We want a welding positioner in the catalogue for the small and mid-size shops and integrators who already own an arc-welding robot. Right now the robot stands idle while someone loads the next part. I want two stations that swap places: the operator loads one while the robot welds on the other, screened from the arc and spatter. The robot runs the swap and the turning of each workpiece as its own external axes, so the work can be put any side up. Plan on 120 a year, priced in the middle of the market.

Each station takes 500 kg, jig and work together, with its centre of mass up to 150 mm off the turning axis. Jigs are up to 1.4 m long, and whatever is on them turns inside a 900 mm circle. A swap under full load should take less than 4.5 s, and a seam has to come back within 0.5 mm, because the robot doesn't search for it. Loading height is 700 to 900 mm. The whole thing must swing inside a 3.5 m circle, stay under 1.9 m high so the robot can reach over, and weigh less than 2.2 t. It bolts to a concrete floor. The robot's cabinet supplies three 400 V servo amplifiers and 24 V. Welding runs at up to 350 A a station, and none of that may go through bearings. Everything electrical is IP65.

We fit the customer's clamping tool on one station before delivery. The standard job is a 780 mm length of 120 x 80 x 4 box section to EN 10219-2, with air and toggle clamps on board for taller work. We're an ordinary machine builder: machining, plate work, welding and painting in house, with foundries, forges, moulders, extruders, gear cutters, heat treaters, platers and the usual catalogue suppliers within reach.

---

**Two stations, one robot**

The load cases come first. A station at its limit pulls on its own axis with 500 x 9.81 x 0.15 = 736 N m. If only one station is loaded, the swapping axis sees a tilt that depends on how far out the stations sit.

The first choice is how they swap. A wheel about a level axis takes little floor. But two 900 mm circles that mustn't touch put each station at least 450 mm out, so the wheel's centre is at least 900 mm up and its top at 1,800 mm. That leaves 100 mm under the height limit for beam, screen and clearance together. It would also have to lift 500 x 9.81 x 0.45 = 2.2 kN m whenever one side is empty. A vertical index axis carries no weight in its drive and leaves the height free, so I take that: an H-shaped frame on a pedestal, with a station along each side.

The station axes lie 870 mm from the index axis and 920 mm up, which puts the table at 800 mm. The beam's side is 510 mm from each axis, against the 450 mm asked for. One loaded station then tilts the frame with up to 500 x 9.81 x (0.87 + 0.15) = 5.0 kN m.

Holding a jig from one end only would load the faceplate with at least 500 x 9.81 x 0.7 = 3.4 kN m of bending. A tailstock removes most of that, so each station has a drive at one end and a tailstock 1,600 mm away. Station B is station A turned half round, so the same parts serve both.

The beam is a welded S355 box with 12 mm sides, an 8 mm deck and a 10 mm floor. Its sides lean in by 15 degrees, and four box wings stand square on them. The wings therefore rise, and the middle of the beam lies 135 mm below the station axes. Two inner diaphragms stand over the 620 mm hub and take the tilt straight into it. Nothing this long is worth casting at 120 a year. Laser-cut plates are welded in a jig and stress relieved, then every seat is bored on the finished frame. The wing seats are sunk 5 mm, so that they clean up on a frame welded to about 2 mm.

The pedestal is the opposite case: a flared 610 mm column with a 980 mm foot, ribs and two boxes in its wall. As one grey-iron casting it needs no welding, and 120 a year will carry a pattern. It asks for 1.2 degrees of draft and 16 mm walls.

**Half a turn, and back to the same seam**

An open toothed ring of about 440 mm with 0.2 mm of tooth play would move a seam at the jig's outer corner, 1.49 m out, by 0.2 / 220 x 1,490 = 1.4 mm. That fails unless the frame is locked, and open teeth would catch spatter anyway. I use a hollow cycloidal reducer of 35.61:1, whose main bearings also carry the tilt, with a 102/17 gear pair in front of it. The same 0.2 mm at the wheel's 127.5 mm radius shrinks to 0.07 mm at the seam.

The 3 kW, 2,000 rpm servo gives 14.3 N m x 213.7 x 0.8 = 2.4 kN m rated and about 7.3 kN m peak, at 56 degrees/s. I estimate the loaded frame at 2,900 kg m2, so it reaches speed in 0.98 / (7,300 / 2,900) = 0.4 s. A swap takes 180 / 56 + 0.4 = 3.6 s. A light curtain for the loading place comes with the positioner, and its reset goes outside the sweep. Once it's broken, the robot's safety controller keeps the swap and the loading station's drive stopped until someone has seen that the place is empty and reset it. How far out it stands follows from the stopping time, measured under full load. The locking bolt asked for below isn't in the model that follows; that bolt, the crash damper's stroke and the buyer's answer on IP65 hold up its release.

Each station has a 2 kW servo in line with a 171:1 cycloidal reducer: 9.5 x 171 x 0.8 = 1.3 kN m rated, 3.9 kN m peak, 70 degrees/s. The fixture frame, roughly 120 kg hanging 0.15 m below the axis, adds about 175 N m to the payload's 736. That leaves about 30 per cent in hand.

The frame only ever goes half a turn either way, so slip rings for two return currents, two motors and two encoders would buy nothing. Seven torsion-rated cables hang free for 1.0 m between two split combs and run up through the reducer's hollow middle. Half a turn twists them 180 degrees a metre.

That makes overrun dangerous, so a blade under the hub pushes a trailing dog against a cradle 3 degrees past either end. The dog is an aluminium crash damper of 60 kN between two steel shoes. With the motor still pushing at 7,300 / 0.271 = 27 kN, the loaded frame's 0.5 x 2,900 x 0.98^2 = 1,390 J takes 1,390 / (60 - 27) = 42 mm of its 50 mm. That margin rests on the estimated inertia, and the sum leaves out the motor's rotor and the gears, which turn up to 213.7 times as fast as the frame. Before release the stroke has to be worked out with them, and a longer damper fitted if it runs short. It has to be replaced after a crash, which I accept.

**Welding current past the bearings**

The table is live, so it must be insulated at both ends and still driven. A laminate disc separates reducer and faceplate, and laminate collars sleeve the screws. The screws can't be pulled hard on laminate, so friction isn't asked to carry the torque. Three 16 mm dowels in laminate bushes do: 3,900 / 3 / 0.075 = 17 kN each at the peak. About 16 mm of each dowel bears in its bush, so the pressure is 17,300 / (16 x 16) = 68 MPa. I want that tested.

Current leaves through a brass ring behind the faceplate and two sprung copper-graphite brushes: 350 / (2 x 8.0 cm2) = 22 A/cm2. Each brush draws out backward once its cable lugs and two M6 screws are off, with the faceplate left on.

At the far end a spherical roller bearing forgives misalignment and floats 3 mm either way. A frame 50 K hotter grows 1,600 x 12e-6 x 50 = 1 mm.

The fixture frame is 80 x 120 x 5 box section with tapped strips. A full 500 kg in the middle, shared by two rails, bends them about 0.26 mm with the table level. Strips and hangers are faced after welding and left bare, so that they locate tools and can return current.

**Screen and clamping tool**

Aluminium panels in slotted profile rise to 1,700 mm. From the highest arc position, the line over the screen's top edge passes more than 2.1 m up where the operator stands. A steel strip on the bottom rail's side shuts the 10 mm gap under it, of which the beam's raised edges alone would leave about 2 mm open to a straight line. The strip is notched over the hatch and comes off before it.

Under the beam the cell's guards can't rise past 920 - 450 = 470 mm, where jigs sweep. So two steel aprons hang from the beam to 475 mm, and the silicone lips glued to their edges go on down to 445 mm and brush over guards of 455 mm.

On the clamping tool, two slotted straps pull the box section onto bare copper rests, and bent saddles only guide it. A 70 mm2 lead joins one rest to the faceplate. No air passes the station axis: the hose is plugged in for loading, and check valves hold the pressure while the tool turns.

**Putting it together and getting back in**

The gear housing, reducer, motor and lower comb go into the pedestal as one unit. The H frame is lowered onto the reducer by four eye bolts and screwed down through the deck hatch. The drive dowels are pressed into each station reducer while it is loose, so no press force goes through its bearings. Then come station drives, tailstocks, fixture frames, cables, covers, screen, aprons and tool. The index motor can be let down on two studs and taken out through a 240 x 285 mm doorway in the pedestal.

**Against the brief**

- Payload, 500 kg at 150 mm: met on torque, about 910 N m against 1,300 rated. The index reducer's supplier still has to confirm the 5.0 kN m of tilt.
- Swap under 4.5 s: still to be tested. The turn takes 3.6 s by calculation, on an estimated inertia, and the locking bolt must draw and go home again in the other 0.9 s.
- Seam within 0.5 mm: missed by calculation at the jig's outer corners, and still to be tested. I'm buying reducers of 1 arcmin, which is 0.43 mm at 1.49 m. The gear play adds 0.07 mm, and that uses up the limit before the station's own reducer and the frame's give. The station's arcmin makes it (0.50^2 + 0.13^2)^0.5 = 0.52 mm, so a tapered bolt must lock the frame to the pedestal after each swap, within the 0.9 s in hand; its seat has to be worked out.
- Loading height: met, 800 mm.
- Any side up: met, each station turns a full circle either way.
- Jigs 1.4 m long: met, with 1,535 mm between the screw heads and caps on the two hangers.
- 900 mm turning circle: met by the positioner, with 1,020 mm free, and by the clamping tool, whose tallest clamp turns at a radius of (427^2 + 105^2)^0.5 = 440 mm. That takes a bridge of 340 mm. One of 400 mm would leave more height for tall work, but its clamp would turn at 498 mm and clear the beam by only 12 mm.
- 3.5 m swing: met, 3.14 m across the station motors. They stick out about 170 mm through their covers, the price of driving in line.
- Height: met, 1,700 mm.
- Mass under 2.2 t: 1.9 t estimated, to be weighed.
- 350 A kept out of the bearings: met by the insulation; brush heating to be tested.
- Screening: met from the aprons' lips at 445 mm up to 1,700 mm, over 2.2 m of width, but for a 2 mm slit between each lip and the column, which widens to 7 mm in the 12 mm above the lip. No straight line from the arc through that slit rises past 0.6 m where the operator stands. Below and beyond the screen the cell's own guards must do it, and under the beam they have to be 455 mm high.
- IP65: missed for the welding return, whose ring, brushes and lugs run unsealed at the open, drained drive wings. Does the buyer want a sealed housing round each ring, which would trap copper dust, or the return left open? Motors, cabinet connectors, desk socket and light curtain are bought to it; the motor plugs, switches, welding sockets and gasketed housings are to be tested.
- Standard job: met, the saddles take a section up to 120.96 mm wide, and the air and toggle clamps are on board.
- Floor and supply: met on anchoring and voltages, with holes for eight M20 anchors and three 400 V servos with 24 V brakes. That the robot's amplifiers can read the servos' encoders isn't shown; the encoder type has to be settled for each make of robot.
- Price: not costed. Parts and hours at 120 a year have to be added up and set against the middle of the market before it goes in the catalogue.

design.py (build123d, millimetres) builds the pieces and their assembly, and ends with product, the parts list, where each made piece names the folder of its shop programs. Its other words: bodies: what moves as one, the first standing still; joins: how the copies of a body hold; joints: a tree, each at 0 in the pose drawn; lifts_off: kept on by its weight, or free to be pulled out; stops: copies that meet at the end of a range; couples: gears, screws, belts and cables; springs: their two ends; cables: drawn only; order: each copy with the way it comes from, and how far; show: about six seconds of the product at work; stands: false if it is held, hung or bolted down; mounted: what a wall, door or bench holds; carries: the load of its use; yearly: how many are made in a year; spec: the ratings, loads, sizes and flows of such a product; drives: what moves each axis; tools: tool points with their payload; unit: two parts of one bought reducer or screw. Part 1 of 4:

FILE: design.py
"""H-type three-axis servo welding positioner: two stations of 500 kg on an indexing frame."""

from collections import namedtuple
from functools import cache
from math import acos, cos, degrees, pi, radians, sin, sqrt, tan
from types import SimpleNamespace

from build123d import *


# ---------------------------------------------------------------- main sizes
AXIS_X, AXIS_Z = 870, 920  # station axes, from the index axis and from the floor
SPAN = 1600  # faceplate to tail flange
TABLE_HEIGHT = 800
PAYLOAD, LOAD_OFFSET = 500, 150  # kg a station, and how far off its axis
INDEX_RANGE, STATION_RANGE = 180, 360
PLAY, WIDE_PLAY = 0.05, 0.25  # of a pilot on its diameter, in a turned and in a milled bore
LEAD = 1  # lead-in chamfers
PITCH = {3: 0.5, 4: 0.7, 5: 0.8, 6: 1, 8: 1.25, 10: 1.5, 12: 1.75, 16: 2, 20: 2.5}
TAP_DRILL = {3: 2.5, 4: 3.3, 5: 4.2, 6: 5, 8: 6.8, 10: 8.5, 12: 10.2, 16: 14, 20: 17.5}
CLEARANCE = {3: 3.4, 4: 4.5, 5: 5.5, 6: 6.6, 8: 9, 10: 11, 12: 13.5, 16: 17.5}
CLAMP_HOLE = 9  # large pieces are screwed to the machine's table through these
UP = (Align.CENTER, Align.CENTER, Align.MIN)
DOWN = (Align.CENTER, Align.CENTER, Align.MAX)
FLIP = Rot(180, 0, 0)

# A seat is a place on a face with its z pointing out of the metal: a hole starts there, and a screw bears there.
Holes = namedtuple("Holes", "kind seats d depth through fine", defaults=[False, None])
Bearing = namedtuple("Bearing", "bore outside width")
Groove = namedtuple("Groove", "bore cord width depth")
Port = namedtuple("Port", "d pitch length")


def circle_of(count, d, start=0):
    return [(d / 2 * cos(radians(start + 360 * k / count)), d / 2 * sin(radians(start + 360 * k / count))) for k in range(count)]


def grid_of(xs, ys):
    return [(x, y) for y in ys for x in xs]


def both(size):
    return (-size, size)


def above(spots, z):
    return [Pos(x, y, z) for x, y in spots]


def below(spots, z):
    return [Pos(x, y, z) * FLIP for x, y in spots]


def seat(at, out):
    return Plane(origin=at, z_dir=out).location


# ---------------------------------------------------------------- bought units
INDEX_MOTOR = SimpleNamespace(  # 180 frame: pilot 114.3, 4 x M12 on 200
    side=180, flange=18, corner_d=230, pilot_d=114.3, pilot_h=4, bolt_circle=200, bolt=12, shaft_d=35, shaft_l=65, key_w=10, key_top=20.5, tap=10,
    stator_end=128, brake_end=178, length=215, cap_d=110, bearing=Bearing(40, 80, 18), power_z=150, signal_z=197, watts=3000, rpm=2000)
STATION_MOTOR = SimpleNamespace(  # 130 frame: pilot 110, 4 x M8 on 145
    side=130, flange=12, corner_d=165, pilot_d=110, pilot_h=6, bolt_circle=145, bolt=8, shaft_d=22, shaft_l=55, key_w=6, key_top=13.5, tap=6,
    stator_end=145, brake_end=205, length=255, cap_d=100, bearing=Bearing(25, 52, 15), power_z=170, signal_z=230, watts=2000, rpm=2000)
INDEX_REDUCER = SimpleNamespace(  # hollow cycloidal reducer, size 320
    flange_d=440, flange_h=65, barrel_d=388, case_h=100, spigot_d=440, spigot_h=0, bearing=Bearing(320, 368, 22), low=2, high=64, pin_d=346,
    out_d=340, height=112, back=-10, hollow=138, recess_d=164, recess_h=14, crank_r=124, crank_d=44, throw=2, post_d=60, planet_d=82, planet_z=-30, planet_w=16,
    bolt=12, bolts=circle_of(16, 412, 11.25), out_bolts=circle_of(18, 290, 10), out_depth=22, ratio=35.61)
STATION_REDUCER = SimpleNamespace(  # cycloidal reducer, size 160
    flange_d=280, flange_h=38, barrel_d=238, case_h=58, spigot_d=236, spigot_h=8, bearing=Bearing(176, 214, 12), low=-3, high=34, pin_d=200,
    out_d=190, height=65, back=-11, hollow=0, recess_d=100, recess_h=5, crank_r=52, crank_d=26, throw=1.2, post_d=34, planet_d=80, planet_z=-25, planet_w=12,
    bolt=10, bolts=circle_of(12, 260, 15), out_bolts=[spot for k, spot in enumerate(circle_of(12, 150)) if k % 4], dowels=circle_of(3, 150), out_depth=22, ratio=171)
EFFICIENCY, OVERLOAD = 0.8, 3
SUN_BEARING, INPUT_BEARING, TAIL_BEARING = Bearing(150, 190, 20), Bearing(40, 68, 15), Bearing(60, 110, 28)  # 6830, 6008, 22212
TUBE_SEAL, PINION_SEAL, INPUT_SEAL, TAIL_SEAL = Bearing(130, 160, 14), Bearing(55, 72, 8), Bearing(40, 55, 8), Bearing(70, 100, 14)  # DIN 3760
PINION_BOLT_SEAL, INPUT_BOLT_SEAL = Bearing(10.7, 16, 1.5), Bearing(6.7, 10, 1)  # bonded seals M10 and M6: they keep the grease from running along draw bolt and keyway to the motor
INDEX_PORT, STATION_PORT = Port(14, 1.5, 10), Port(10, 1, 8)  # grease plugs DIN 906
POWER_PLUG = SimpleNamespace(thread=30, d=38, length=55)
SIGNAL_PLUG = SimpleNamespace(thread=22, d=28, length=55)
SOCKET_OUT, PLUG_GRIP = 20, 10

# ---------------------------------------------------------------- pedestal
FOOT_D, FOOT_T, FLARE_R = 980, 30, 100
COLUMN_D, COLUMN_WALL = 610, 16
PEDESTAL_H, CROWN_T, CROWN_BORE = 470, 36, 530
DRAFT = 1.2
RIB_T, RIB_TOP, RIB_REACH, CAST_R = 32, 280, 450, 8
BOX_W, BOX_FRONT, BOX_H, BOX_R = 350, 385, 410, 16
WINDOW_W, WINDOW_H, WINDOW_Z = 270, 210, 255
# The index motor stands behind the service door. Two M12 x 200 studs in place of two of its screws let it down on their nuts, and guide it back
SERVICE_W, SERVICE_FRONT, DOORWAY_W, DOORWAY_H, DOORWAY_Z, DOOR_LAP = 340, 355, 240, 285, 228, 21
HOUSING_SPOTS = circle_of(16, 565)
CROWN_TAPS = Holes("tapped", above(HOUSING_SPOTS, PEDESTAL_H), 16, 26)
ANCHOR_HOLES = Holes("drilled", above(circle_of(8, 910, 22.5), FOOT_T), 24, FOOT_T, True)  # M20 floor anchors; grout seals the levelled foot
LEVEL_TAPS = Holes("tapped", above(circle_of(4, 910), FOOT_T), 20, FOOT_T, True)

# ---------------------------------------------------------------- connector panel and service door
PANEL, DOOR = [Rot(0, 0, turn) * Pos(0, z * tan(radians(DRAFT)) - front, z) * Rot(90 - DRAFT, 0, 0) for turn, front, z in ((0, BOX_FRONT, WINDOW_Z), (180, SERVICE_FRONT, DOORWAY_Z))]
PANEL_W, PANEL_H, PANEL_T = 312, 256, 4
FOAM_T, FOAM_GAP, GASKET_GAP = 5, 3.5, 3  # closed-cell foam: free, squeezed on the pedestal's cast face, and under the H frame's thin covers
GASKET_WASHER_D, FOAM_SPACER_D = 12, 10  # steel rings in the gaskets' holes set the squeeze and carry the screws' force
GASKET_HOLE_D = 11.6  # the foam grips its washers until the cover is on
PANEL_SPOTS = [spot for spot in grid_of((-145, 0, 145), (-116, 0, 116)) if spot != (0, 0)]
DOOR_W, DOOR_H = DOORWAY_W + 2 * DOOR_LAP, DOORWAY_H + 2 * DOOR_LAP
DOOR_SPOTS = [spot for spot in grid_of((-131, 0, 131), (-153, 0, 153)) if spot != (0, 0)]
PANEL_TAPS = Holes("tapped", [cover * place for cover, spots in ((PANEL, PANEL_SPOTS), (DOOR, DOOR_SPOTS)) for place in above(spots, 0)], 6, COLUMN_WALL + 1, True)
SOCKET_SPOTS = [(-105, 40), (-45, 40)]  # power, signal
SOCKET_W, SOCKET_L, SOCKET_H, SOCKET_CUT, SOCKET_BACK, HOOD_H = 43, 73, 28, (35, 60), 16, 50  # size 10 B housing
SOCKET_SCREWS = grid_of(both(16), both(41.5))
WELD_SPOTS, WELD_SOCKET_D, WELD_SOCKET_BACK, WELD_PLUG_L = [(45, 60), (100, 60)], 30, 45, 70
DESK_SPOT, DESK_SOCKET_BACK = (-10, -62), 25  # for the lead of the operator's stop button
EARTH_SPOT, EARTH_Y, EARTH_ZS = (-100, -70), -330, (110, 355)  # one stud in the panel, two in the pedestal's wall
EARTH_TAPS = Holes("tapped", [seat((z * tan(radians(DRAFT)) - BOX_W / 2, EARTH_Y, z), (-cos(radians(DRAFT)), 0, sin(radians(DRAFT)))) for z in EARTH_ZS], 6, COLUMN_WALL, True)
BOARD_SPOT, BOARD_W, BOARD_H, BOARD_R, BOARD_T, BOARD_STAND = (74, -45), 104, 84, 2, 1.6, 12
BOARD_HOLES = grid_of(both(47), both(37))
BOARD_PLUGS = {"signal": (-12, 30), "stop": (-42, -10), "switch A": (20, 30), "switch B": (34, 30)}
CELL_SPOT = (4, -24)
CELL_HOLES = [(CELL_SPOT[0] + side * 23.24, CELL_SPOT[1] - side * 6) for side in (-1, 1)]  # of the AA cell's holder
STANDOFF_D = 4.2
SOCKET_TAPS = Holes("tapped", above([(x + u, y + v) for x, y in SOCKET_SPOTS for u, v in SOCKET_SCREWS], PANEL_T), 4, PANEL_T, True)
STANDOFF_HOLES = Holes("drilled", above([(BOARD_SPOT[0] + u, BOARD_SPOT[1] + v) for u, v in BOARD_HOLES], PANEL_T), STANDOFF_D, PANEL_T, True)

# ---------------------------------------------------------------- twist loop
# Seven cables hang free for 1.0 m between two combs, one under the gear housing and one in the beam: half a turn twists them 180 degrees a metre.
POWER_D, INDEX_POWER_D, SIGNAL_D, RETURN_D, BOND_D, LEAD_D = 12, 14, 8, 15, 10, 4
BUNDLE = (RETURN_D, SIGNAL_D, POWER_D)  # of one station
ROW, ROW_GAP = (POWER_D, POWER_D, SIGNAL_D, SIGNAL_D, BOND_D, RETURN_D, RETURN_D), 3
ROW_XS = [(sum(ROW[:k]) - sum(ROW[k + 1:]) + (2 * k + 1 - len(ROW)) * ROW_GAP) / 2 for k in range(len(ROW))]
LOOP_W, LOOP_Z = 170, 50
COMB_L, COMB_W, COMB_T, COMB_R, COMB_GRIP, JAW_L, JAW_W, JAW_XS = 190, 30, 20, 4, 0.8, 136, 18, both(59)
PILLAR_D, PILLAR_WALL, PILLAR_L, PILLAR_SPOTS, COMB_WASHER_T, JAW_WASHER_T = 16, 3, 165, grid_of(both(80), [COMB_W / 2]), 2, 1.6
COMB_TAPS = Holes("tapped", [seat((x, 0, COMB_T / 2), (0, -1, 0)) for x in JAW_XS], 6, COMB_W, True)
COMB_HOLES = Holes("drilled", above(PILLAR_SPOTS, COMB_T), CLEARANCE[8], COMB_T, True)
JAW_HOLES = Holes("drilled", [Pos(0, -JAW_W, 0) * place for place in COMB_TAPS.seats], CLEARANCE[6], JAW_W, True)

# ---------------------------------------------------------------- index drive, heights from the gear housing's underside
DRIVE_TURN = 90  # of gear housing and hub, which brings the motor to the service door
MODULE, WHEEL_TEETH, PINION_TEETH, BACKLASH = 2.5, 102, 17, 0.1  # each gear's share of the backlash
MOTOR_OFFSET = MODULE * (WHEEL_TEETH + PINION_TEETH) / 2
HOUSING_T, HOUSING_PILOT, HOUSING_SEAT, HOUSING_RIM, HOUSING_RIM_D = 30, 10, 38, 44, 470
CHAMBER_D, CHAMBER_FLOOR, DISH_D, DISH_Z, BOSS_D, BOSS_Z, MOTOR_Z = 364, -37, 394, -53, 220, -80, -125
HOUSING_PILOT_D = CROWN_BORE - WIDE_PLAY
SUN_JOURNAL_D, SUN_SEAT_D = SUN_BEARING.bore + 0.01, SUN_BEARING.outside  # k5 and H7: the lower 6830 is tight on the turning sun, and slides into the housing
PILOT_WALL, WEB_Z, NECK_D, LUG_D, HOUSING_DRAFT = 14, 4, 140, 30, 1.5
SUN_BEARING_Z, RELIEF_D, TUBE_SEAL_Z, TUBE_HOLE, PINION_SEAL_Z, PINION_HOLE = -55, 176, -72, 140, -99, 64
SEAT_RING, INDEX_MOTOR_RING, TUBE_RING = Groove(378, 4, 5.4, 3.1), Groove(124.4, 3.1, 4.2, 2.4), Groove(139, 2, 2.8, 1.5)
WHEEL_Z, WHEEL_W, WHEEL_BORE, WHEEL_RECESS_D, WHEEL_RECESS, WHEEL_SPOTS = -31, 24, 160, 204, 9, circle_of(6, 186)
SUN_BORE, SUN_D, SUN_FLANGE_D, SUN_FLANGE_T, SUN_END_PLAY = 136, 164, 210, 12, 0.3
PINION_Z, PINION_SHANK, PINION_NECK, PINION_NECK_D, PINION_W, PINION_BORE_L, KEY_L = -113, 60, 20, 35, 28, 53, 40
PINION_SINK_D, PINION_SINK = 17, 10  # with the draw bolt sunk, motor and pinion drop clear above the floor and leave through the door
PINION_RELIEF_D, PINION_RELIEF_W = 43, 4  # at the bore's floor: slotting tool and grinding wheel run out here
PINION_L, PINION_BEVEL, PINION_KEYWAY_L, KEY_PLAY = PINION_SHANK + PINION_NECK + PINION_W, 3, PINION_BORE_L - PINION_RELIEF_W, 0.3
TUBE_D, TUBE_BORE, TUBE_L, TUBE_FLANGE_D, TUBE_FLANGE_T, TUBE_SPOTS = 130, 116, 225, INDEX_REDUCER.recess_d - PLAY, 8, circle_of(4, 153, 45)
# The striker pushes a trailing dog along the cradle's channel, onto its end wall just past half a turn either way. The dog is a crash damper between two shoes,
# in line with the blow. It stops the loaded frame from full speed while the drive still pushes at its peak torque; then it is renewed.
STOP_R, OVERRUN, DOG_LEAD = 271, 3, 16  # the dog's middle runs DOG_LEAD degrees ahead of the striker's
DOG_TRAVEL, DOG_REST = DOG_LEAD + OVERRUN, DOG_LEAD + 0.2  # it rests where the last half turn has left it
CRADLE_W, CRADLE_H, CRADLE_ARC, CRADLE_FLOOR, CRADLE_SEAT, CHANNEL_W, CHANNEL_R, GATE_W = 68, 70, 76, 28, 11, 54, 8.5, 26
CRADLE_SPOTS, CRADLE_DOWEL_SPOTS, CRADLE_DOWEL_SINK = [HOUSING_SPOTS[k] for k in (-1, 0, 1)], grid_of([251], both(50)), 16
DAMPER_D, DAMPER_WALL, DAMPER_L, DAMPER_SEAT, SHOE_H, SHOE_PLAY, SHOE_LIFT = 38, 2.6, 72, 3, 42, 0.5, 0.1
STRIKER_T, STRIKER_L, STRIKER_TOE, STRIKER_ROOT, STRIKER_FLARE = 20, 82, 40, 100, 42
SWITCH_ANGLES, SWITCH_R, SWITCH_SIZE, SWITCH_Z = (101.25, 281.25), 292, (26, 12, 40), 33  # 2 mm under the flag, set in the bracket's slots
BRACKET_W, BRACKET_H, BRACKET_FOOT, THIN_T, THIN_R = 40, 66, 34, 3, 3
BRACKET_SPOTS, SWITCH_SPOTS = [(-11, 22), (11, 22)], [(-8, 48), (8, 48)]
CAM_R, CAM_W, CAM_DROP, CAM_FOOT, CAM_FLAG, CAM_SPOTS = 296, 16, 40, 45, 40, [(0, 20), (0, 35)]
LEAD_HOLE_SPOT, LEAD_HOLE = (30, 46), 8
ZERO_PIN_D, INDEX_ZERO_R, INDEX_ZERO_ANGLE = 8, 245, 330  # a pin through hub and gear housing sets the index's zero
PILLAR_BOSS_D, PILLAR_BOSS_Z = 32, -70
SWITCH_PLACES = [Rot(0, 0, angle + 90) * Pos(0, -SWITCH_R, HOUSING_T) for angle in SWITCH_ANGLES]
CRADLE_PLACE = Rot(0, 0, 180) * Pos(0, 0, HOUSING_T)
LOW_COMB_PLACE = Rot(0, 0, -DRIVE_TURN) * Pos(0, -LOOP_W, PILLAR_BOSS_Z - PILLAR_L - COMB_T)
INDEX_MOTOR_SPOTS = [(MOTOR_OFFSET + x, y) for x, y in circle_of(4, INDEX_MOTOR.bolt_circle, 45)]
HOUSING_HOLES = Holes("drilled", above(HOUSING_SPOTS, HOUSING_T), CLEARANCE[16], HOUSING_T, True)
HOUSING_REDUCER_TAPS = Holes("tapped", above(INDEX_REDUCER.bolts, HOUSING_SEAT), 12, 24)
HOUSING_MOTOR_TAPS = Holes("tapped", below(INDEX_MOTOR_SPOTS, MOTOR_Z), 12, 22)
HOUSING_DOWELS = Holes("reamed", [CRADLE_PLACE * place for place in above(CRADLE_DOWEL_SPOTS, 0)], 12, CRADLE_DOWEL_SINK)
HOUSING_ZERO = Holes("reamed", above(circle_of(1, 2 * INDEX_ZERO_R, INDEX_ZERO_ANGLE), HOUSING_T), ZERO_PIN_D, 12)
HOUSING_PILLAR_TAPS = Holes("tapped", [LOW_COMB_PLACE * place for place in below(PILLAR_SPOTS, COMB_T + PILLAR_L)], 8, 16)
HOUSING_SWITCH_TAPS = Holes("tapped", [switch * place for switch in SWITCH_PLACES for place in above(BRACKET_SPOTS, 0)], 6, 12)
HOUSING_LEAD_HOLES = Holes("drilled", [switch * Pos(*LEAD_HOLE_SPOT) for switch in SWITCH_PLACES], LEAD_HOLE, 52, True)
# Grease goes in at the housing's rim, rises through the reducer, and comes out on top of the hub, under the hatch; the plug in the chamber's floor drains it.
GREASE_DRAIN = Holes("tapped", below(circle_of(1, 290, 300), DISH_Z), INDEX_PORT.d, CHAMBER_FLOOR - DISH_Z, True, INDEX_PORT.pitch)
GREASE_WAY = Holes("drilled", [Rot(0, 0, 62) * seat((COLUMN_D / 2, 0, HOUSING_T / 2), (1, 0, 0))], INDEX_PORT.d - INDEX_PORT.pitch, (COLUMN_D - CHAMBER_D) / 2, True)
GREASE_INLET = Holes("tapped", GREASE_WAY.seats, INDEX_PORT.d, 15, False, INDEX_PORT.pitch)
RISER_D, RISER_R, RISER_ANGLE, RISER_VENT_D, RISER_RING = 8, 112, 40, 4, Groove(18, 2, 2.8, 1.5)  # through the carrier; the vent lets the air out from over the upper bearing
RISER_SPOTS = circle_of(1, 2 * RISER_R, RISER_ANGLE)
WHEEL_HOLES = Holes("drilled", below(WHEEL_SPOTS, WHEEL_RECESS), CLEARANCE[8], WHEEL_W - WHEEL_RECESS, True)
TUBE_HOLES = Holes("drilled", above(TUBE_SPOTS, TUBE_FLANGE_T), CLEARANCE[5], TUBE_FLANGE_T, True)
CRADLE_HOLES = [Holes("drilled", above(CRADLE_SPOTS, CRADLE_FLOOR), CLEARANCE[16], CRADLE_FLOOR, True), Holes("counterbored", above(CRADLE_SPOTS, CRADLE_FLOOR), 26, CRADLE_FLOOR - CRADLE_SEAT),
                Holes("reamed", above(CRADLE_DOWEL_SPOTS, CRADLE_FLOOR), 12, CRADLE_FLOOR, True)]
SHOE_SEAT = Holes("counterbored", [seat((STOP_R, DAMPER_L / 2 - DAMPER_SEAT, 0), (0, -1, 0))], DAMPER_D + 0.2, DAMPER_SEAT)  # epoxy keeps the shoes on; the blow goes through the seat's floor

# ---------------------------------------------------------------- H frame
RISE = 15  # of the wings; the beam's sides lean in by as much
WING_REACH, WING_TIP, WING_H, WING_T, TIP_OUT = 510, 157, 280, 10, 152
BEAM_TOP, BEAM_BOTTOM, DECK_T, FLOOR_T, WEB_T = 925, 645, 8, 10, 8
SIDE_T, SIDE_H, SIDE_END, EDGE_Y, FACE_Y = 12, 300, 1145, 1115, 1100
CHEEK_Y, CHEEK_T, CHEEK_H, CHEEK_R, SEAT_SINK = 906, 25, 290, 215, 5  # the seats are sunk deep enough to clean up on a frame welded to 2 mm
SEAT_Y = CHEEK_Y + SEAT_SINK  # a wing's own heights count from its machined seat, toward the fixture
CHEEK_BACK, WING_FACE, WING_EDGE = SEAT_SINK - CHEEK_T, SEAT_Y - FACE_Y, SEAT_Y - EDGE_Y
ROOT_X, ROOT_Z = AXIS_X - WING_REACH * cos(radians(RISE)), AXIS_Z - WING_REACH * sin(radians(RISE))
BEAM_MIDDLE = (BEAM_TOP + BEAM_BOTTOM) / 2
# The inner diaphragms stand over the hub and carry the side plates, to which they are welded through the hatch
DIAPHRAGM_YS, DUCT_D, DUCT_WALL, DUCT_OVER, LIGHTENING_D, LIGHTENING_X, SNIPE = (240, 620, 922), 76, 3, 15, 150, 200, 20
DUCT_L, DUCT_MOUTH = DIAPHRAGM_YS[-1] - DIAPHRAGM_YS[0] + WEB_T + 2 * DUCT_OVER, DIAPHRAGM_YS[0] - WEB_T / 2 - DUCT_OVER
CABLE_Y, CABLE_HOLE, GROMMET_LIP, GROMMET_SPOTS = 1010, 80, 4, [(17, 0), (-9, -14), (-9, 12)]
HUB_D, HUB_T, HUB_RECESS, HUB_BORE, FLOOR_OPENING = 620, 30, 5, 124, 360
HATCH_D, HATCH_T, HATCH_OPENING, HATCH_SPOTS = 400, 3, 350, circle_of(6, 376)
SKIRT_H, SKIRT_T, SKIRT_ARC, SKIRT_TOP, SKIRT_SCREW_DROP, SKIRT_HOLE, SKIRT_ANGLES = 145, 2, 179, 640, 10, 8, (-67.5, -22.5, 22.5, 67.5)
LIFT_D, LIFT_H = 50, 50  # four bosses for M20 eye bolts, against the middle diaphragms; plugs shut them in use
LIFT_SPOTS = grid_of(both(280), both(DIAPHRAGM_YS[1] - WEB_T / 2 - LIFT_D / 2))
LIFT_TAP = Holes("tapped", above([(0, 0)], LIFT_H), 20, 32)
COVER_L, COVER_H, COVER_T, COVER_X, COVER_LAP, COVER_R = 580, 250, 2, -166, 25, 6
COVER_SPOTS = grid_of((-277, -92, 92, 277), both(113))
END_COVER_L, END_COVER_H, END_COVER_SPOTS = 295, 180, grid_of((-135, 0, 135), both(78))
MOTOR_OPENING, NOTCH_W, NOTCH_L = 190, 60, 76
DRAIN_HOLE = Holes("drilled", above([(-486, 122)], SEAT_SINK), CLAMP_HOLE, CHEEK_T, True)
CONDUIT_SPOT, CONDUIT_TURN, CONDUIT_D, CONDUIT_BORE, CONDUIT_THREAD, CONDUIT_RISE, CONDUIT_R, CONDUIT_RUN = (-335, -10), 25, 42, 32, 50, 45, 75, 85
INDEX_DOWEL_SPOT = (INDEX_REDUCER.out_d / 2 - 60, 0)
TOP_COMB_PLACE, BOND_Y = Rot(0, 0, -DRIVE_TURN) * Pos(0, 0, HUB_T + PILLAR_L), 80
STRIKER_PLACE = Plane(origin=(STOP_R - STRIKER_T / 2, 0, 0), x_dir=(0, -1, 0), z_dir=(1, 0, 0)).location
CAM_PLACE = Rot(0, 0, SWITCH_ANGLES[0] - degrees(CAM_FLAG / 2 / CAM_R)) * Pos(CAM_R, 0, 0) * FLIP
SKIRT_SEATS = [Rot(0, 0, angle) * seat((HUB_D / 2, 0, 0), (1, 0, 0)) for angle in SKIRT_ANGLES]
HUB_HOLES = Holes("drilled", below(INDEX_REDUCER.out_bolts, HUB_RECESS), CLEARANCE[12], HUB_T - HUB_RECESS, True)
HUB_DOWEL = Holes("reamed", below([INDEX_DOWEL_SPOT], HUB_RECESS), 12, HUB_T - HUB_RECESS, True)
HUB_ZERO = Holes("reamed", above(circle_of(1, 2 * INDEX_ZERO_R, INDEX_ZERO_ANGLE), HUB_T), ZERO_PIN_D, HUB_T, True)
GREASE_OUTLET = Holes("tapped", above(RISER_SPOTS, HUB_T), INDEX_PORT.d, HUB_T - HUB_RECESS, True, INDEX_PORT.pitch)
HUB_CAM_TAPS = Holes("tapped", [CAM_PLACE * place for place in above(CAM_SPOTS, 0)], 6, 12)
HUB_PILLAR_TAPS = Holes("tapped", [TOP_COMB_PLACE * place for place in above(PILLAR_SPOTS, -PILLAR_L)], 8, 16)
HUB_BOND_TAP = Holes("tapped", [TOP_COMB_PLACE * Pos(ROW_XS[ROW.index(BOND_D)], BOND_Y, -PILLAR_L)], 6, 14)
HUB_SKIRT_TAPS = Holes("tapped", [Rot(0, 0, half) * Pos(0, 0, SKIRT_TOP - SKIRT_SCREW_DROP - BEAM_BOTTOM + HUB_T) * place for half in (0, 180) for place in SKIRT_SEATS], 6, 12)
VENT_SPOTS = circle_of(4, 420, 45)  # they vent the joint under the floor plate
HUB_VENTS = Holes("drilled", below(VENT_SPOTS, 0), CLAMP_HOLE, HUB_T, True)
FLOOR_HOLES = Holes("drilled", above(VENT_SPOTS + circle_of(1, 2 * INDEX_ZERO_R, INDEX_ZERO_ANGLE + DRIVE_TURN), FLOOR_T), CLAMP_HOLE, FLOOR_T, True)  # over vents and zero hole
CHEEK_HOLES = Holes("drilled", above(grid_of((-150, 120), both(115)), SEAT_SINK), CLAMP_HOLE, CHEEK_T, True)
FRONT_TAPS = Holes("tapped", above([(COVER_X + x, y) for x, y in COVER_SPOTS], WEB_T), 6, WEB_T, True)
END_TAPS = Holes("tapped", above(END_COVER_SPOTS, WEB_T), 6, WEB_T, True)
HATCH_TAPS = Holes("tapped", above(HATCH_SPOTS, DECK_T), 6, DECK_T, True)
# Two aprons hang under the beam, in line with the screen. They start at the slits between the skirts, sniped over the hub's weld, and their soft lips brush over the cell's guards
APRON_L, APRON_DROP, APRON_FOOT, APRON_SNIPE, LIP_GRIP, LIP_DROP, LIP_REACH = 790, 170, 45, 4, 8, 30, 5
APRON_SPOTS = [(x, 25) for x in (-360, -120, 120, 360)]
APRON_PLACES = [Rot(0, 0, turn) * Pos(THIN_T / 2, -HUB_D / 2 - SKIRT_T - APRON_L / 2, 0) * Rot(0, 0, 90) for turn in (0, 180)]
APRON_TAPS = Holes("tapped", [apron * place for apron in APRON_PLACES for place in below(APRON_SPOTS, 0)], 6, FLOOR_T, True)

# ---------------------------------------------------------------- station drive
ADAPTER_T, ADAPTER_PILOT_D, ADAPTER_PILOT_L, ADAPTER_NECK_D, ADAPTER_END = 15, 230, 30, 170, -110
ADAPTER_ROOM_D, ADAPTER_FLOOR, ADAPTER_BEARING_Z, ADAPTER_SEAL_Z, ADAPTER_THROAT, ADAPTER_BELL_D, ADAPTER_BELL_Z = 196, -14, -34, -44, 48, 90, -50
CIRCLIP_D, CIRCLIP_T, CIRCLIP_GROOVE = 71, 2.5, 2.65  # DIN 472 68
ADAPTER_RING, STATION_MOTOR_RING = Groove(STATION_REDUCER.spigot_d, 3, 4, 2.3), Groove(STATION_MOTOR.pilot_d, 3, 4, 2.3)  # steps round the pilots
INPUT_START, INPUT_SLEEVE_END, INPUT_END, INPUT_PINION_D = -100, -15, 2, 22
MOTOR_TURN = 135  # its sockets point up and toward the beam
INSULATOR_D, INSULATOR_T, SPIGOT_H, COLLAR_D, COLLAR_BORE, COLLAR_L, COLLAR_FLANGE_D, COLLAR_FLANGE_T, COLLAR_WASHER_T = 200, 6, 4, 16, 12.5, 12.5, 30, 3, 3
FACEPLATE_D, FACEPLATE_T = 500, 25
COLLAR_LAND, LOW_HEAD_H, COLLAR_HOLE, COLLAR_SINK_D = 7, 7, COLLAR_D + 0.5, COLLAR_FLANGE_D + 4
COLLAR_STACK = COLLAR_FLANGE_T + 2 * COLLAR_WASHER_T  # flange, plain washer and spring washer, which keeps the preload as the laminate settles
# Three dowels in laminate bushes carry the torque from carrier to faceplate: 17 kN each at the peak, without any friction
DRIVE_DOWEL_D, DRIVE_DOWEL_SINK, BUSH_D, BUSH_L, BUSH_GRIP = 16, 16, 24, 24, 0.08
BUSH_BORE = Holes("reamed", above([(0, 0)], BUSH_L), DRIVE_DOWEL_D, BUSH_L, True)  # sized last: reamed H7 after pressing into the faceplate
DRIVE_SPIGOT_D, DRIVE_SEAT_D = STATION_REDUCER.recess_d - 2 * PLAY, STATION_REDUCER.flange_d + 4
OUTPUT_Z, MOUNT_Z = ADAPTER_T + STATION_REDUCER.height, SEAT_Y - SPAN / 2
FACEPLATE_Z = MOUNT_Z - FACEPLATE_T
FACEPLATE_SPOTS, DOWEL_SPOTS = circle_of(12, 430), circle_of(2, 372)
DOWEL_D, DOWEL_L, SHORT_DOWEL_L, DOWEL_GRIP, KEEPER_D, KEEPER_T = 12, 40, 28, 0.01, 50, 3  # m6; a large washer under the next screw laps each hanger dowel
STATION_ZERO_R, STATION_ZERO_ANGLE = 204, -25  # a pin through cheek and faceplate sets the level table's zero
WORK_LEAD_SPOT = (60, 160)
RING_D, RING_BORE, RING_T, RING_SPOTS, TRACK_BORE, TRACK_SINK = 390, 270, 10, circle_of(6, 296, 30), 316, 1
# Two brushes share each station's 350 A, at 22 A/cm2. Their copper-graphite pads run dry on the faced track, and may wear 8 mm
BRUSH_X, BRUSH_D, BRUSH_L, PAD_L, STEM_D, STEM_END, STEM_THREAD, STEM_THREAD_D = 178, 32, 20, 20, 12, -68, 35, 10
# Two screws draw each holder in against its spring. It comes out backward with its brush, and the faceplate stays on.
HOLDER_D, HOLDER_END, HOLDER_FLOOR, HOLDER_FLANGE_D, HOLDER_FLANGE_W, HOLDER_FLANGE_T, HOLDER_SPOTS = 42, 62, -12, 76, 46, 8, grid_of([0], both(29))
HOLDER_BACK, HOLDER_BORE, HOLDER_NECK, HOLDER_SEAT_D, HOLDER_WASHER_T = CHEEK_BACK - HOLDER_FLANGE_T, BRUSH_D + 0.2, STEM_D + 0.5, HOLDER_D + WIDE_PLAY, 1.6
BRUSH_SPOTS, RING_Z = grid_of(both(BRUSH_X), [0]), FACEPLATE_Z - RING_T
PAD_Z = RING_Z + TRACK_SINK - PAD_L
SPRING_D, SPRING_WIRE, SPRING_FREE, SPRING_COILS = 20, 2, 68, 9  # presses with 59 N, and with 34 N when the pad is worn
SPRING_L, BRUSH_TRAVEL, SPRING_ROOM_D = PAD_Z - BRUSH_L - HOLDER_FLOOR, 8, SPRING_D + 1
HOLDER_SHOULDER = PAD_Z - BRUSH_L - BRUSH_TRAVEL
LUG_Z, LUG_T, LUG_L, BARREL_D, BARREL_Z, NUT_T, WASHER_T = -46, 4, 50, 18, 9.5, 8.4, 2.5
LUG_TURNS = (180, 65, 165)  # the return and the link on the inner brush, the link on the outer
ADAPTER_HOLES = Holes("drilled", above(STATION_REDUCER.bolts, ADAPTER_T), CLEARANCE[10], ADAPTER_T, True)
ADAPTER_TAPS = Holes("tapped", below(circle_of(4, STATION_MOTOR.bolt_circle), ADAPTER_END), 8, 16)
ADAPTER_PORT_SPOTS = circle_of(2, 184, 90)  # grease goes in at the lower one and out at the upper
ADAPTER_PORTS = Holes("tapped", above(ADAPTER_PORT_SPOTS, ADAPTER_FLOOR), STATION_PORT.d, ADAPTER_FLOOR + ADAPTER_PILOT_L, True, STATION_PORT.pitch)
DRIVE_CHEEK_TAPS = Holes("tapped", above(STATION_REDUCER.bolts, 0), 10, -CHEEK_BACK, True)
HOLDER_TAPS = Holes("tapped", below([(x + u, y + v) for x, y in BRUSH_SPOTS for u, v in HOLDER_SPOTS], CHEEK_BACK), 6, CHEEK_T, True)
HOLDER_HOLES = Holes("drilled", below(HOLDER_SPOTS, HOLDER_BACK), CLEARANCE[6], HOLDER_FLANGE_T, True)
CHEEK_ZERO = Holes("reamed", above(circle_of(1, 2 * STATION_ZERO_R, STATION_ZERO_ANGLE), SEAT_SINK), ZERO_PIN_D, CHEEK_T, True)
FACEPLATE_HOLES = [
    Holes("drilled", above(STATION_REDUCER.out_bolts, FACEPLATE_T), COLLAR_HOLE, FACEPLATE_T, True), Holes("tapped", above(RING_SPOTS, FACEPLATE_T), 8, FACEPLATE_T, True),
    Holes("tapped", above(FACEPLATE_SPOTS, FACEPLATE_T), 16, FACEPLATE_T, True), Holes("reamed", above(DOWEL_SPOTS, FACEPLATE_T), DOWEL_D, FACEPLATE_T, True),
    Holes("reamed", above(STATION_REDUCER.dowels, FACEPLATE_T), BUSH_D, FACEPLATE_T, True),
    Holes("reamed", above(circle_of(1, 2 * STATION_ZERO_R, STATION_ZERO_ANGLE + 180 - RISE), FACEPLATE_T), ZERO_PIN_D, FACEPLATE_T, True)]
WORK_LEAD_TAP = Holes("tapped", above([WORK_LEAD_SPOT], FACEPLATE_T), 10, 16)
FACEPLATE_SINKS = Holes("counterbored", above(STATION_REDUCER.out_bolts, FACEPLATE_T), COLLAR_SINK_D, FACEPLATE_T - COLLAR_LAND)
INSULATOR_HOLES = Holes("drilled", above(STATION_REDUCER.out_bolts + STATION_REDUCER.dowels, INSULATOR_T), COLLAR_HOLE, INSULATOR_T, True)
RING_HOLES = Holes("drilled", above(RING_SPOTS, RING_T), CLEARANCE[8], RING_T, True)

# ---------------------------------------------------------------- tailstock
TAIL_FLANGE_D, TAIL_FLANGE_T, TAIL_BODY_D, TAIL_BACK, TAIL_NOSE, TAIL_THROAT = 220, 18, 140, -20, 75, 84
TAIL_BEARING_Z, TAIL_FLOAT, LOCKNUT_D, LOCKNUT_T, LOCKNUT_PITCH, SHAFT_END = 15, 3, 80, 11, 2, 0
JOURNAL_D = TAIL_BEARING.bore + 0.01  # k5
SHAFT_FLANGE_D, SHAFT_FLANGE_T, SHAFT_RECESS_D, TAIL_SPIGOT_H, CAP_D, CAP_T, CAP_BORE = 170, 20, 40, 10, 138, 8, 98
SHAFT_FACE = MOUNT_Z - INSULATOR_T
SHAFT_RELIEF_D, SHAFT_RELIEF = 57, (TAIL_BEARING_Z - 1, TAIL_BEARING_Z + 3)  # DIN 76 run-out of the M60 x 2 thread
TAIL_SEAT_D, TAIL_SPIGOT_D, CAP_SPIGOT_D, CAP_REACH = TAIL_FLANGE_D + 4, SHAFT_RECESS_D - 2 * PLAY, TAIL_BEARING.outside - 2 * PLAY, TAIL_BEARING_Z - TAIL_FLOAT - TAIL_BACK
TAIL_SPOTS, CAP_SPOTS, SHAFT_SPOTS = circle_of(6, 196), circle_of(4, 125, 45), circle_of(6, 120)
TAIL_CHEEK_TAPS = Holes("tapped", above(TAIL_SPOTS, 0), 10, -CHEEK_BACK, True)
TAIL_HOUSING_HOLES = [Holes("drilled", above(TAIL_SPOTS, TAIL_FLANGE_T), CLEARANCE[10], TAIL_FLANGE_T, True), Holes("tapped", below(CAP_SPOTS, TAIL_BACK), 6, 14)]
CAP_HOLES = Holes("drilled", below(CAP_SPOTS, -CAP_T), CLEARANCE[6], CAP_T, True)
SHAFT_TAPS = Holes("tapped", above(SHAFT_SPOTS, SHAFT_FACE), 12, SHAFT_FLANGE_T, True)
TAIL_INSULATOR_HOLES = Holes("drilled", above(SHAFT_SPOTS, INSULATOR_T), COLLAR_HOLE, INSULATOR_T, True)
TAIL_INSULATOR_DOWEL = Holes("reamed", above([(0, 0)], INSULATOR_T), DOWEL_D, 8)  # it centres the hanger, and ends short of the shaft
SCREW_CAP_WALL, SCREW_CAP_GRIP = 3, 0.6  # the caps keep spatter from between the earthed screws and the live hanger

# ---------------------------------------------------------------- fixture frame, heights from the station axis
RAIL_W, RAIL_H, RAIL_WALL, RAIL_R, RAIL_X, RAIL_L, RAIL_CAP_T = 80, 120, 5, 10, 240, 1580, 5
STRIP_W, STRIP_T, STRIP_L, STRIP_PITCH = 60, 15, 1500, 100
TABLE_Z = TABLE_HEIGHT - AXIS_Z
RAIL_TOP = TABLE_Z - STRIP_T
CROSS_L, TUBE_VENT_D = 2 * RAIL_X - RAIL_W, 6
CROSS_VENT = Holes("drilled", [seat((0, -RAIL_H / 2, 0), (0, -1, 0))], TUBE_VENT_D, RAIL_WALL, True)  # underneath, as the rails shut both ends
HANGER_T, HANGER_W, HANGER_R, HANGER_TOP, HANGER_DROP = 20, 380, 230, 135, 275
FACING_STOCK = 5  # on hangers and strips, which are faced square to each other on the welded frame, and left bare
HANGER_RELIEF_D, HANGER_RELIEF = 200, 4  # the earthed screw heads stay 6 mm clear of the live hanger
STRIP_DOWEL_YS = both(650)  # they locate a tool
HANGER_SPOTS = [(x, y) for x, y in FACEPLATE_SPOTS if abs(y) < HANGER_TOP]
KEEPER_SPOTS = [(x, y) for x, y in HANGER_SPOTS if abs(y) < 1]
STRIP_TAPS = Holes("tapped", above([(0, STRIP_PITCH * k) for k in range(-7, 8)], STRIP_T), 12, STRIP_T, True)
STRIP_DOWELS = Holes("reamed", above(grid_of([0], STRIP_DOWEL_YS), STRIP_T), DOWEL_D, STRIP_T, True)
DRIVE_HANGER_HOLES = [Holes("drilled", above(HANGER_SPOTS, HANGER_T), CLEARANCE[16], HANGER_T, True), Holes("reamed", above(DOWEL_SPOTS, HANGER_T), DOWEL_D, HANGER_T, True)]
TAIL_HANGER_HOLES = [Holes("drilled", above(SHAFT_SPOTS, HANGER_T), COLLAR_HOLE, HANGER_T, True), Holes("reamed", above([(0, 0)], HANGER_T), DOWEL_D, HANGER_T, True)]
HANGER_CLAMP_HOLES = Holes("drilled", above(grid_of(both(120), [-100]), HANGER_T), CLAMP_HOLE, HANGER_T, True)
TAIL_HANGER_SINKS = Holes("counterbored", above(SHAFT_SPOTS, HANGER_T), COLLAR_SINK_D, HANGER_T - COLLAR_LAND)

# ---------------------------------------------------------------- screen
SCREEN_H, POST_Y, PROFILE = 775, 1080, 45
SLOT_W, SLOT_LIP, SLOT_ROOM, SLOT_FLOOR, SLOT_DEPTH, CORE_D = 6.4, 4, 19, 8, 13, TAP_DRILL[8]
BLOCK_H, BLOCK_WALL, EAR_REACH, EAR_T, EAR_X = 55, 7, 52, 10, 40
RAIL_Z = BLOCK_H - PROFILE / 2
POST_L, SCREEN_RAIL_L = SCREEN_H - 2 * BLOCK_H, 2 * POST_Y - PROFILE
PANE_T, PANE_PLAY = 6, 0.5
# A strip on the bottom rail's side shuts the gap under it. Its screws pass through the slot into the slot's floor; the top rail's holes stay empty
SILL_GAP, SILL_H, SILL_LAP = 1, 44, 5
SILL_SPOTS = [(y, RAIL_Z - SILL_GAP) for y in (-1000, -350, 350, 1000)]
SILL_TAPS = Holes("tapped", [seat((0, PROFILE / 2, y), (0, 1, 0)) for y, z in SILL_SPOTS], 6, PROFILE / 2, True)
BRACE_IN, BRACE_TOP, BRACE_BASE, BRACE_FOOT_START, BRACE_FOOT, BRACE_TOE, BRACE_SPOTS = 23, 84, 297, 62, 45, 14, [(110, 27), (260, 27)]
POST_TAPS = [Holes("tapped", above([(0, 0)], POST_L), 8, 22), Holes("tapped", below([(0, 0)], 0), 8, 22)]
SCREEN_RAIL_TAPS = [Holes("tapped", above([(0, 0)], SCREEN_RAIL_L / 2), 8, 22), Holes("tapped", below([(0, 0)], -SCREEN_RAIL_L / 2), 8, 22)]
MULLION_HOLES = [Holes("drilled", [seat((PROFILE / 2, 0, 0), (1, 0, 0))], CLEARANCE[8], PROFILE, True), Holes("counterbored", [seat((PROFILE / 2, 0, 0), (1, 0, 0))], 14, SLOT_DEPTH + 1)]
BLOCK_POST_HOLES = [Holes("drilled", below([(0, 0)], 0), CLEARANCE[8], BLOCK_H, True), Holes("counterbored", below([(0, 0)], 0), 14, BLOCK_H - BLOCK_WALL)]
BLOCK_RAIL_HOLES = [Holes("drilled", [seat((0, -PROFILE / 2, RAIL_Z), (0, -1, 0))], CLEARANCE[8], PROFILE, True),
                    Holes("counterbored", [seat((0, -PROFILE / 2, RAIL_Z), (0, -1, 0))], 14, PROFILE - BLOCK_WALL)]
EAR_TAPS = Holes("tapped", [seat((x, THIN_T / 2, RAIL_Z), (0, -1, 0)) for x in both(EAR_X)], 8, EAR_T, True)
BRACE_TAPS = Holes("tapped", above([(side * x, end * (POST_Y + THIN_T / 2 - y)) for end in (-1, 1) for side in (-1, 1) for x, y in BRACE_SPOTS], DECK_T), 8, DECK_T, True)

# ---------------------------------------------------------------- the customer's clamping tool on station A, heights from its plate
# Two straps hold the work on two bare copper rests, and swing aside once their screws are eased.
TOOL_W, TOOL_L, TOOL_T, TOOL_SPOTS = 550, 1520, 12, grid_of(both(RAIL_X), (-700, 0, 400, 600))
TOOL_WINDOWS = [(20, -385, 190, 320), (0, 475, 330, 330)]  # x, y, width, length
STAND_T, STAND_R, STAND_FOOT, STAND_SCREW_Y = 8, 12, 75, 52
WORK_X, WORK_W, WORK_H, WORK_WALL, WORK_Z, WORK_START, WORK_L = 66, 120, 80, 4, 35, -690, 780
SADDLE_W, SADDLE_H, SADDLE_YS, SADDLE_SPOTS = 250, 100, (-660, -100), [(-60, STAND_SCREW_Y), (60, STAND_SCREW_Y)]
SADDLE_SLOT, SADDLE_LEAD, SADDLE_RELIEF = 121.5, 5, 2  # for a box section to EN 10219-2, up to 120.96 wide; the saddles only guide it
REST_L, REST_W, REST_SPOTS, REST_LUG = 110, 30, grid_of(both(22), [0]), (-40, 20)
UPRIGHT_W, UPRIGHT_H, UPRIGHT_NECK, UPRIGHT_HEAD, UPRIGHT_SPOT, UPRIGHT_SPOTS = 120, 300, 90, 100, (-65, -205), [(-40, STAND_SCREW_Y), (10, STAND_SCREW_Y)]
BRIDGE_W, BRIDGE_H, BRIDGE_SHELF, BRIDGE_SPOT, BRIDGE_SPOTS = 540, 340, 110, (-20, 110), [(-130, STAND_SCREW_Y), (130, STAND_SCREW_Y)]
PORTAL_SPOT, PORTAL_SIZE = (25, 135), (230, 150)
SHIELD_R, SHIELD_W, SHIELD_Y, SHIELD_SPOTS = 235, 400, 758, [(-130, STAND_SCREW_Y), (130, STAND_SCREW_Y)]
CLAMP_FOOT_T, CLAMP_SPOTS = 8, [(0, -45), (0, 45)]
SWING_PLACES = [Pos(-165, -480, 0), Pos(205, -330, 0) * Rot(0, 0, 110)]
CYLINDER_PLACE, CYLINDER_SPOTS = Pos(245, -530, 0), [(0, -115), (0, 115)]
SWING_H, GLAND_H = 262, 28
VALVE_PLACE, VALVE_FACE = Pos(235, -110, 0), Pos(120, 120, 170) * Rot(90, 0, 0)
VALVE_D, VALVE_L, VALVE_BLOCK_H = 110, 80, 150
SHELF_SPOTS = {"press": (-110, 60), "push": (205, 60)}
SHELF_SCREWS, PRESS_T, PRESS_PIVOTS, PRESS_LEVERS = [(-58, 0), (58, 0)], 40, [(-18, 43), (-16, 92), (22, 122), (56, 152)], [(125, 170), (75, 118)]  # levers: length, height
PUSH_LEVER, PUSH_LEVER_L = Pos(44, 20, 33) * Rot(0, 40, 0), 125
SADDLE_PLACES = [Pos(WORK_X, y, 0) for y in SADDLE_YS]
UPRIGHT_PLACE, BRIDGE_PLACE, SHIELD_PLACE = Pos(*UPRIGHT_SPOT), Pos(*BRIDGE_SPOT), Pos(0, SHIELD_Y, 0) * Rot(0, 0, 180)
TOOL_SEATS = [place * Pos(*spot) for place, spots in (
    *[(place, SADDLE_SPOTS) for place in SADDLE_PLACES], (UPRIGHT_PLACE, UPRIGHT_SPOTS), (BRIDGE_PLACE, BRIDGE_SPOTS), (SHIELD_PLACE, SHIELD_SPOTS),
    *[(place, CLAMP_SPOTS) for place in SWING_PLACES], (CYLINDER_PLACE, CYLINDER_SPOTS), (VALVE_PLACE, CLAMP_SPOTS)) for spot in spots]
TOOL_TAPS = Holes("tapped", [Pos(0, 0, TOOL_T) * place for place in TOOL_SEATS], 8, TOOL_T, True)
STRAP_L, STRAP_W, STRAP_T, STRAP_SLOT, STRAP_YS, STRAP_XS = 196, 36, 20, 14, (-565, -160), both(80)  # thickness and slot of a DIN 6314 clamp for M12
STRAP_PIVOT = Holes("drilled", above([(STRAP_XS[0], 0)], STRAP_T), STRAP_SLOT, STRAP_T, True)
STRAP_TAPS = Holes("tapped", above(grid_of([WORK_X + x for x in STRAP_XS], STRAP_YS), TOOL_T), 12, TOOL_T, True)

TOOL_DOWEL_SPOTS, DOWEL_SLOT_L, DOWEL_SLOT_W = grid_of([-RAIL_X], STRIP_DOWEL_YS), 14, DOWEL_D + PLAY  # one dowel stands in a hole, the other in a slot that points at it
TOOL_DOWEL_HOLE = Holes("reamed", above(TOOL_DOWEL_SPOTS[:1], TOOL_T), DOWEL_D, TOOL_T, True)
TOOL_REST_SPOTS = [(WORK_X + u, y + v) for y in STRAP_YS for u, v in REST_SPOTS]
REST_TAPS = [Holes("tapped", below(REST_SPOTS, 0), 8, 16), Holes("tapped", [Pos(REST_LUG[0], REST_W / 2, REST_LUG[1]) * Rot(-90, 0, 0)], 10, 16)]
SHELF_TAPS = Holes("tapped", above([(x + u, y + v) for x, y in SHELF_SPOTS.values() for u, v in SHELF_SCREWS], BRIDGE_H), 8, STAND_T, True)


# ================================================================ features that many pieces share
def sketch_of(points, plane=Plane.XY):
    with BuildSketch(plane) as outline:
        Polygon(*points, align=None)
    return outline.sketch


def half_section(*corners):
    """The outline to revolve, from (diameter, height) or (diameter, height, chamfer) corners."""
    points = []
    for k, (d, z, *lead) in enumerate(corners):
        here = Vector(d / 2, z)
        near = [Vector(c[0] / 2, c[1]) for c in (corners[k - 1], corners[(k + 1) % len(corners)])]
        points += [here + (other - here).normalized() * lead[0] for other in near] if lead else [here]
    return sketch_of([(p.X, p.Y) for p in points], Plane.XZ)


def cut_round(d, low, high, spots=((0, 0),)):
    with Locations(*above(spots, low)):
        Cylinder(d / 2, high - low, align=UP, mode=Mode.SUBTRACT)


def add_round(d, low, high, spots=((0, 0),)):
    with Locations(*above(spots, low)):
        Cylinder(d / 2, high - low, align=UP)


def cut_holes(*groups):
    """Threads stand at their major diameter; a blind one has three pitches of tap drill under it."""
    for holes in groups:
        with Locations(*[place * Pos(0, 0, 0.5) for place in holes.seats]):
            Cylinder(holes.d / 2, holes.depth + 0.5 + 0.5 * holes.through, align=DOWN, mode=Mode.SUBTRACT)
            if holes.kind == "tapped" and not (holes.through or holes.fine):
                Cylinder(TAP_DRILL[holes.d] / 2, holes.depth + 0.5 + 3 * PITCH[holes.d], align=DOWN, mode=Mode.SUBTRACT)


def groove_section(groove, face, way):
    """An O-ring's groove in a face; way is +1 if the metal lies above that face."""
    inner, outer, floor = groove.bore, groove.bore + 2 * groove.width, face + way * groove.depth
    return half_section((inner, face), (outer, face), (outer, floor), (inner, floor))


def gear_outline(teeth):
    """Involute teeth of 20 degrees, the first one on +x."""
    pitch_r = MODULE * teeth / 2
    base_r, tip_r, root_r = pitch_r * cos(radians(20)), pitch_r + MODULE, pitch_r - 1.25 * MODULE
    start_r = max(base_r, root_r)
    involute = lambda r: tan(acos(base_r / r)) - acos(base_r / r)
    half = lambda r: (pi * MODULE / 2 - BACKLASH) / (2 * pitch_r) + involute(pitch_r) - involute(max(r, base_r))
    polar = lambda r, a: (r * cos(a), r * sin(a))
    radii = [start_r + (tip_r - start_r) * k / 4 for k in range(5)]
    edges = []
    for tooth in range(teeth):
        middle, step = 2 * pi * tooth / teeth, 2 * pi / teeth
        rising, falling = [polar(r, middle - half(r)) for r in radii], [polar(r, middle + half(r)) for r in radii[::-1]]
        gap = [polar(root_r, a) for a in (middle + half(root_r), middle + step / 2, middle + step - half(root_r))]
        edges += [Edge.make_spline([Vector(p) for p in rising]), Edge.make_three_point_arc(rising[-1], polar(tip_r, middle), falling[0]),
                  Edge.make_spline([Vector(p) for p in falling]), Edge.make_three_point_arc(*gap)]
        if start_r > root_r:
            edges += [Edge.make_line(falling[-1], gap[0]), Edge.make_line(gap[-1], polar(start_r, middle + step - half(start_r)))]
    return Face(Wire(edges))


def flange_section(t, r, length, z=0, rise=1, way=1):
    """A square bend and its flange, on a web that lies from y = 0 to t. The flange's outside is at z, the web rises (1) or hangs (-1) from it."""
    at = lambda y, h: (t / 2 + way * (y - t / 2), z + rise * h)
    middle = lambda radius: at(r + t - radius * cos(pi / 4), r + t - radius * cos(pi / 4))
    with BuildSketch(Plane.YZ) as flange:
        with BuildLine():
            ThreePointArc(at(0, r + t), middle(r + t), at(r + t, 0))
            Polyline(at(r + t, 0), at(length, 0), at(length, t), at(r + t, t))
            ThreePointArc(at(r + t, t), middle(r), at(t, r + t))
            Line(at(t, r + t), at(0, r + t))
        make_face()
    return flange.sketch


def beam_half_width(z):
    """Between the leaning side plates."""
    return ROOT_X - SIDE_T / cos(radians(RISE)) - (z - ROOT_Z) * tan(radians(RISE))


def beam_section():
    low, high = BEAM_BOTTOM + FLOOR_T, BEAM_TOP - DECK_T
    return [(side * beam_half_width(z), z - BEAM_MIDDLE) for side, z in ((-1, low), (1, low), (1, high), (-1, high))]


# ================================================================ pedestal and connector panel
def bell(inset, low, high):
    """The flared column, or with an inset the room inside it."""
    slope = radians(DRAFT)
    centre_z = FOOT_T + FLARE_R
    centre_r = COLUMN_D / 2 + (PEDESTAL_H - centre_z) * tan(slope) + FLARE_R / cos(slope)
    on_flare = lambda a: (centre_r - (FLARE_R + inset) * cos(a), centre_z - (FLARE_R + inset) * sin(a))
    top_r = COLUMN_D / 2 + (PEDESTAL_H - high) * tan(slope) - inset / cos(slope)
    toe_r, toe_z = on_flare(pi / 2)
    rim = [(FOOT_D / 2 - FOOT_T * tan(slope), FOOT_T), (FOOT_D / 2 - low * tan(slope), low)] if not inset else [(toe_r + (toe_z - low) * tan(slope), low)]
    with BuildPart() as body:
        with BuildSketch(Plane.XZ):
            with BuildLine():
                Polyline((toe_r, toe_z), *rim, (0, low), (0, high), (top_r, high), on_flare(slope))
                ThreePointArc(on_flare(slope), on_flare(pi / 4), (toe_r, toe_z))
            make_face()
        revolve(axis=Axis.Z)
        if not inset:
            fillet(body.edges().filter_by(GeomType.CIRCLE).filter_by_position(Axis.Z, FOOT_T, FOOT_T).sort_by(SortBy.RADIUS)[-1], CAST_R)
    return body.part


def wall_boxes(inset, low):
    """The connector box and, opposite, the service box; with an inset the rooms inside them."""
    shrink = 2 * low * tan(radians(DRAFT))
    with BuildPart() as boxes:
        with BuildSketch(Plane.XY.offset(low)):
            for width, front in ((BOX_W, -BOX_FRONT), (SERVICE_W, SERVICE_FRONT)):
                with Locations((0, front * 3 / 4)):
                    RectangleRounded(width - 2 * inset - shrink, abs(front) / 2 - 2 * inset - shrink, BOX_R + 8 - inset / 2)
        extrude(amount=BOX_H - inset - low, taper=DRAFT)
        fillet(boxes.edges().group_by(Axis.Z)[-1], 6)
    return boxes.part


def pedestal_rib():
    with BuildPart() as rib:
        with BuildSketch(Plane.XY.offset(FOOT_T / 2)):
            with Locations((COLUMN_D / 2 - COLUMN_WALL, 0)):
                Rectangle(RIB_REACH, RIB_T, align=(Align.MIN, Align.CENTER))
        extrude(amount=BOX_H - FOOT_T * 2, taper=DRAFT)
        split(bisect_by=Plane(origin=(RIB_REACH, 0, FOOT_T), z_dir=(1, 0, (RIB_REACH - COLUMN_D / 2) / (RIB_TOP - FOOT_T))), keep=Keep.BOTTOM)
        fillet(rib.faces().sort_by(Axis.X)[-1].edges().sort_by(SortBy.LENGTH)[-2:], CAST_R)
    return rib.part


def pedestal_outside(stock=0):
    rib = pedestal_rib()
    with BuildPart() as outside:
        add(bell(0, -stock, PEDESTAL_H + stock))
        add(wall_boxes(0, FOOT_T / 2))
        fillet(outside.edges(Select.NEW), CAST_R)
        with PolarLocations(0, 4, 45):
            add(rib)
        fillet(outside.edges(Select.NEW), CAST_R - 2)
    return outside.part


def pedestal_room(stock=0, low=0):
    with BuildPart() as room:
        add(bell(COLUMN_WALL, low, PEDESTAL_H - CROWN_T))
        fillet(room.edges().group_by(Axis.Z)[-1], CAST_R)
        add(wall_boxes(COLUMN_WALL, FOOT_T + COLUMN_WALL))
        add_round(CROWN_BORE - 2 * stock, PEDESTAL_H - CROWN_T, PEDESTAL_H + stock)
        for cover, size in ((PANEL, (WINDOW_W, WINDOW_H)), (DOOR, (DOORWAY_W, DOORWAY_H))):
            with BuildSketch(Plane(cover)):
                RectangleRounded(*size, 20)
            extrude(amount=-2 * COLUMN_WALL)
    return room.part


def make_pedestal():
    with BuildPart() as pedestal:
        add(pedestal_outside())
        add(pedestal_room(), mode=Mode.SUBTRACT)
        revolve(half_section((0, PEDESTAL_H), (CROWN_BORE + 2 * LEAD, PEDESTAL_H), (CROWN_BORE, PEDESTAL_H - LEAD), (0, PEDESTAL_H - LEAD)), Axis.Z, mode=Mode.SUBTRACT)
        cut_holes(CROWN_TAPS, ANCHOR_HOLES, LEVEL_TAPS, PANEL_TAPS, EARTH_TAPS)
    return pedestal.part
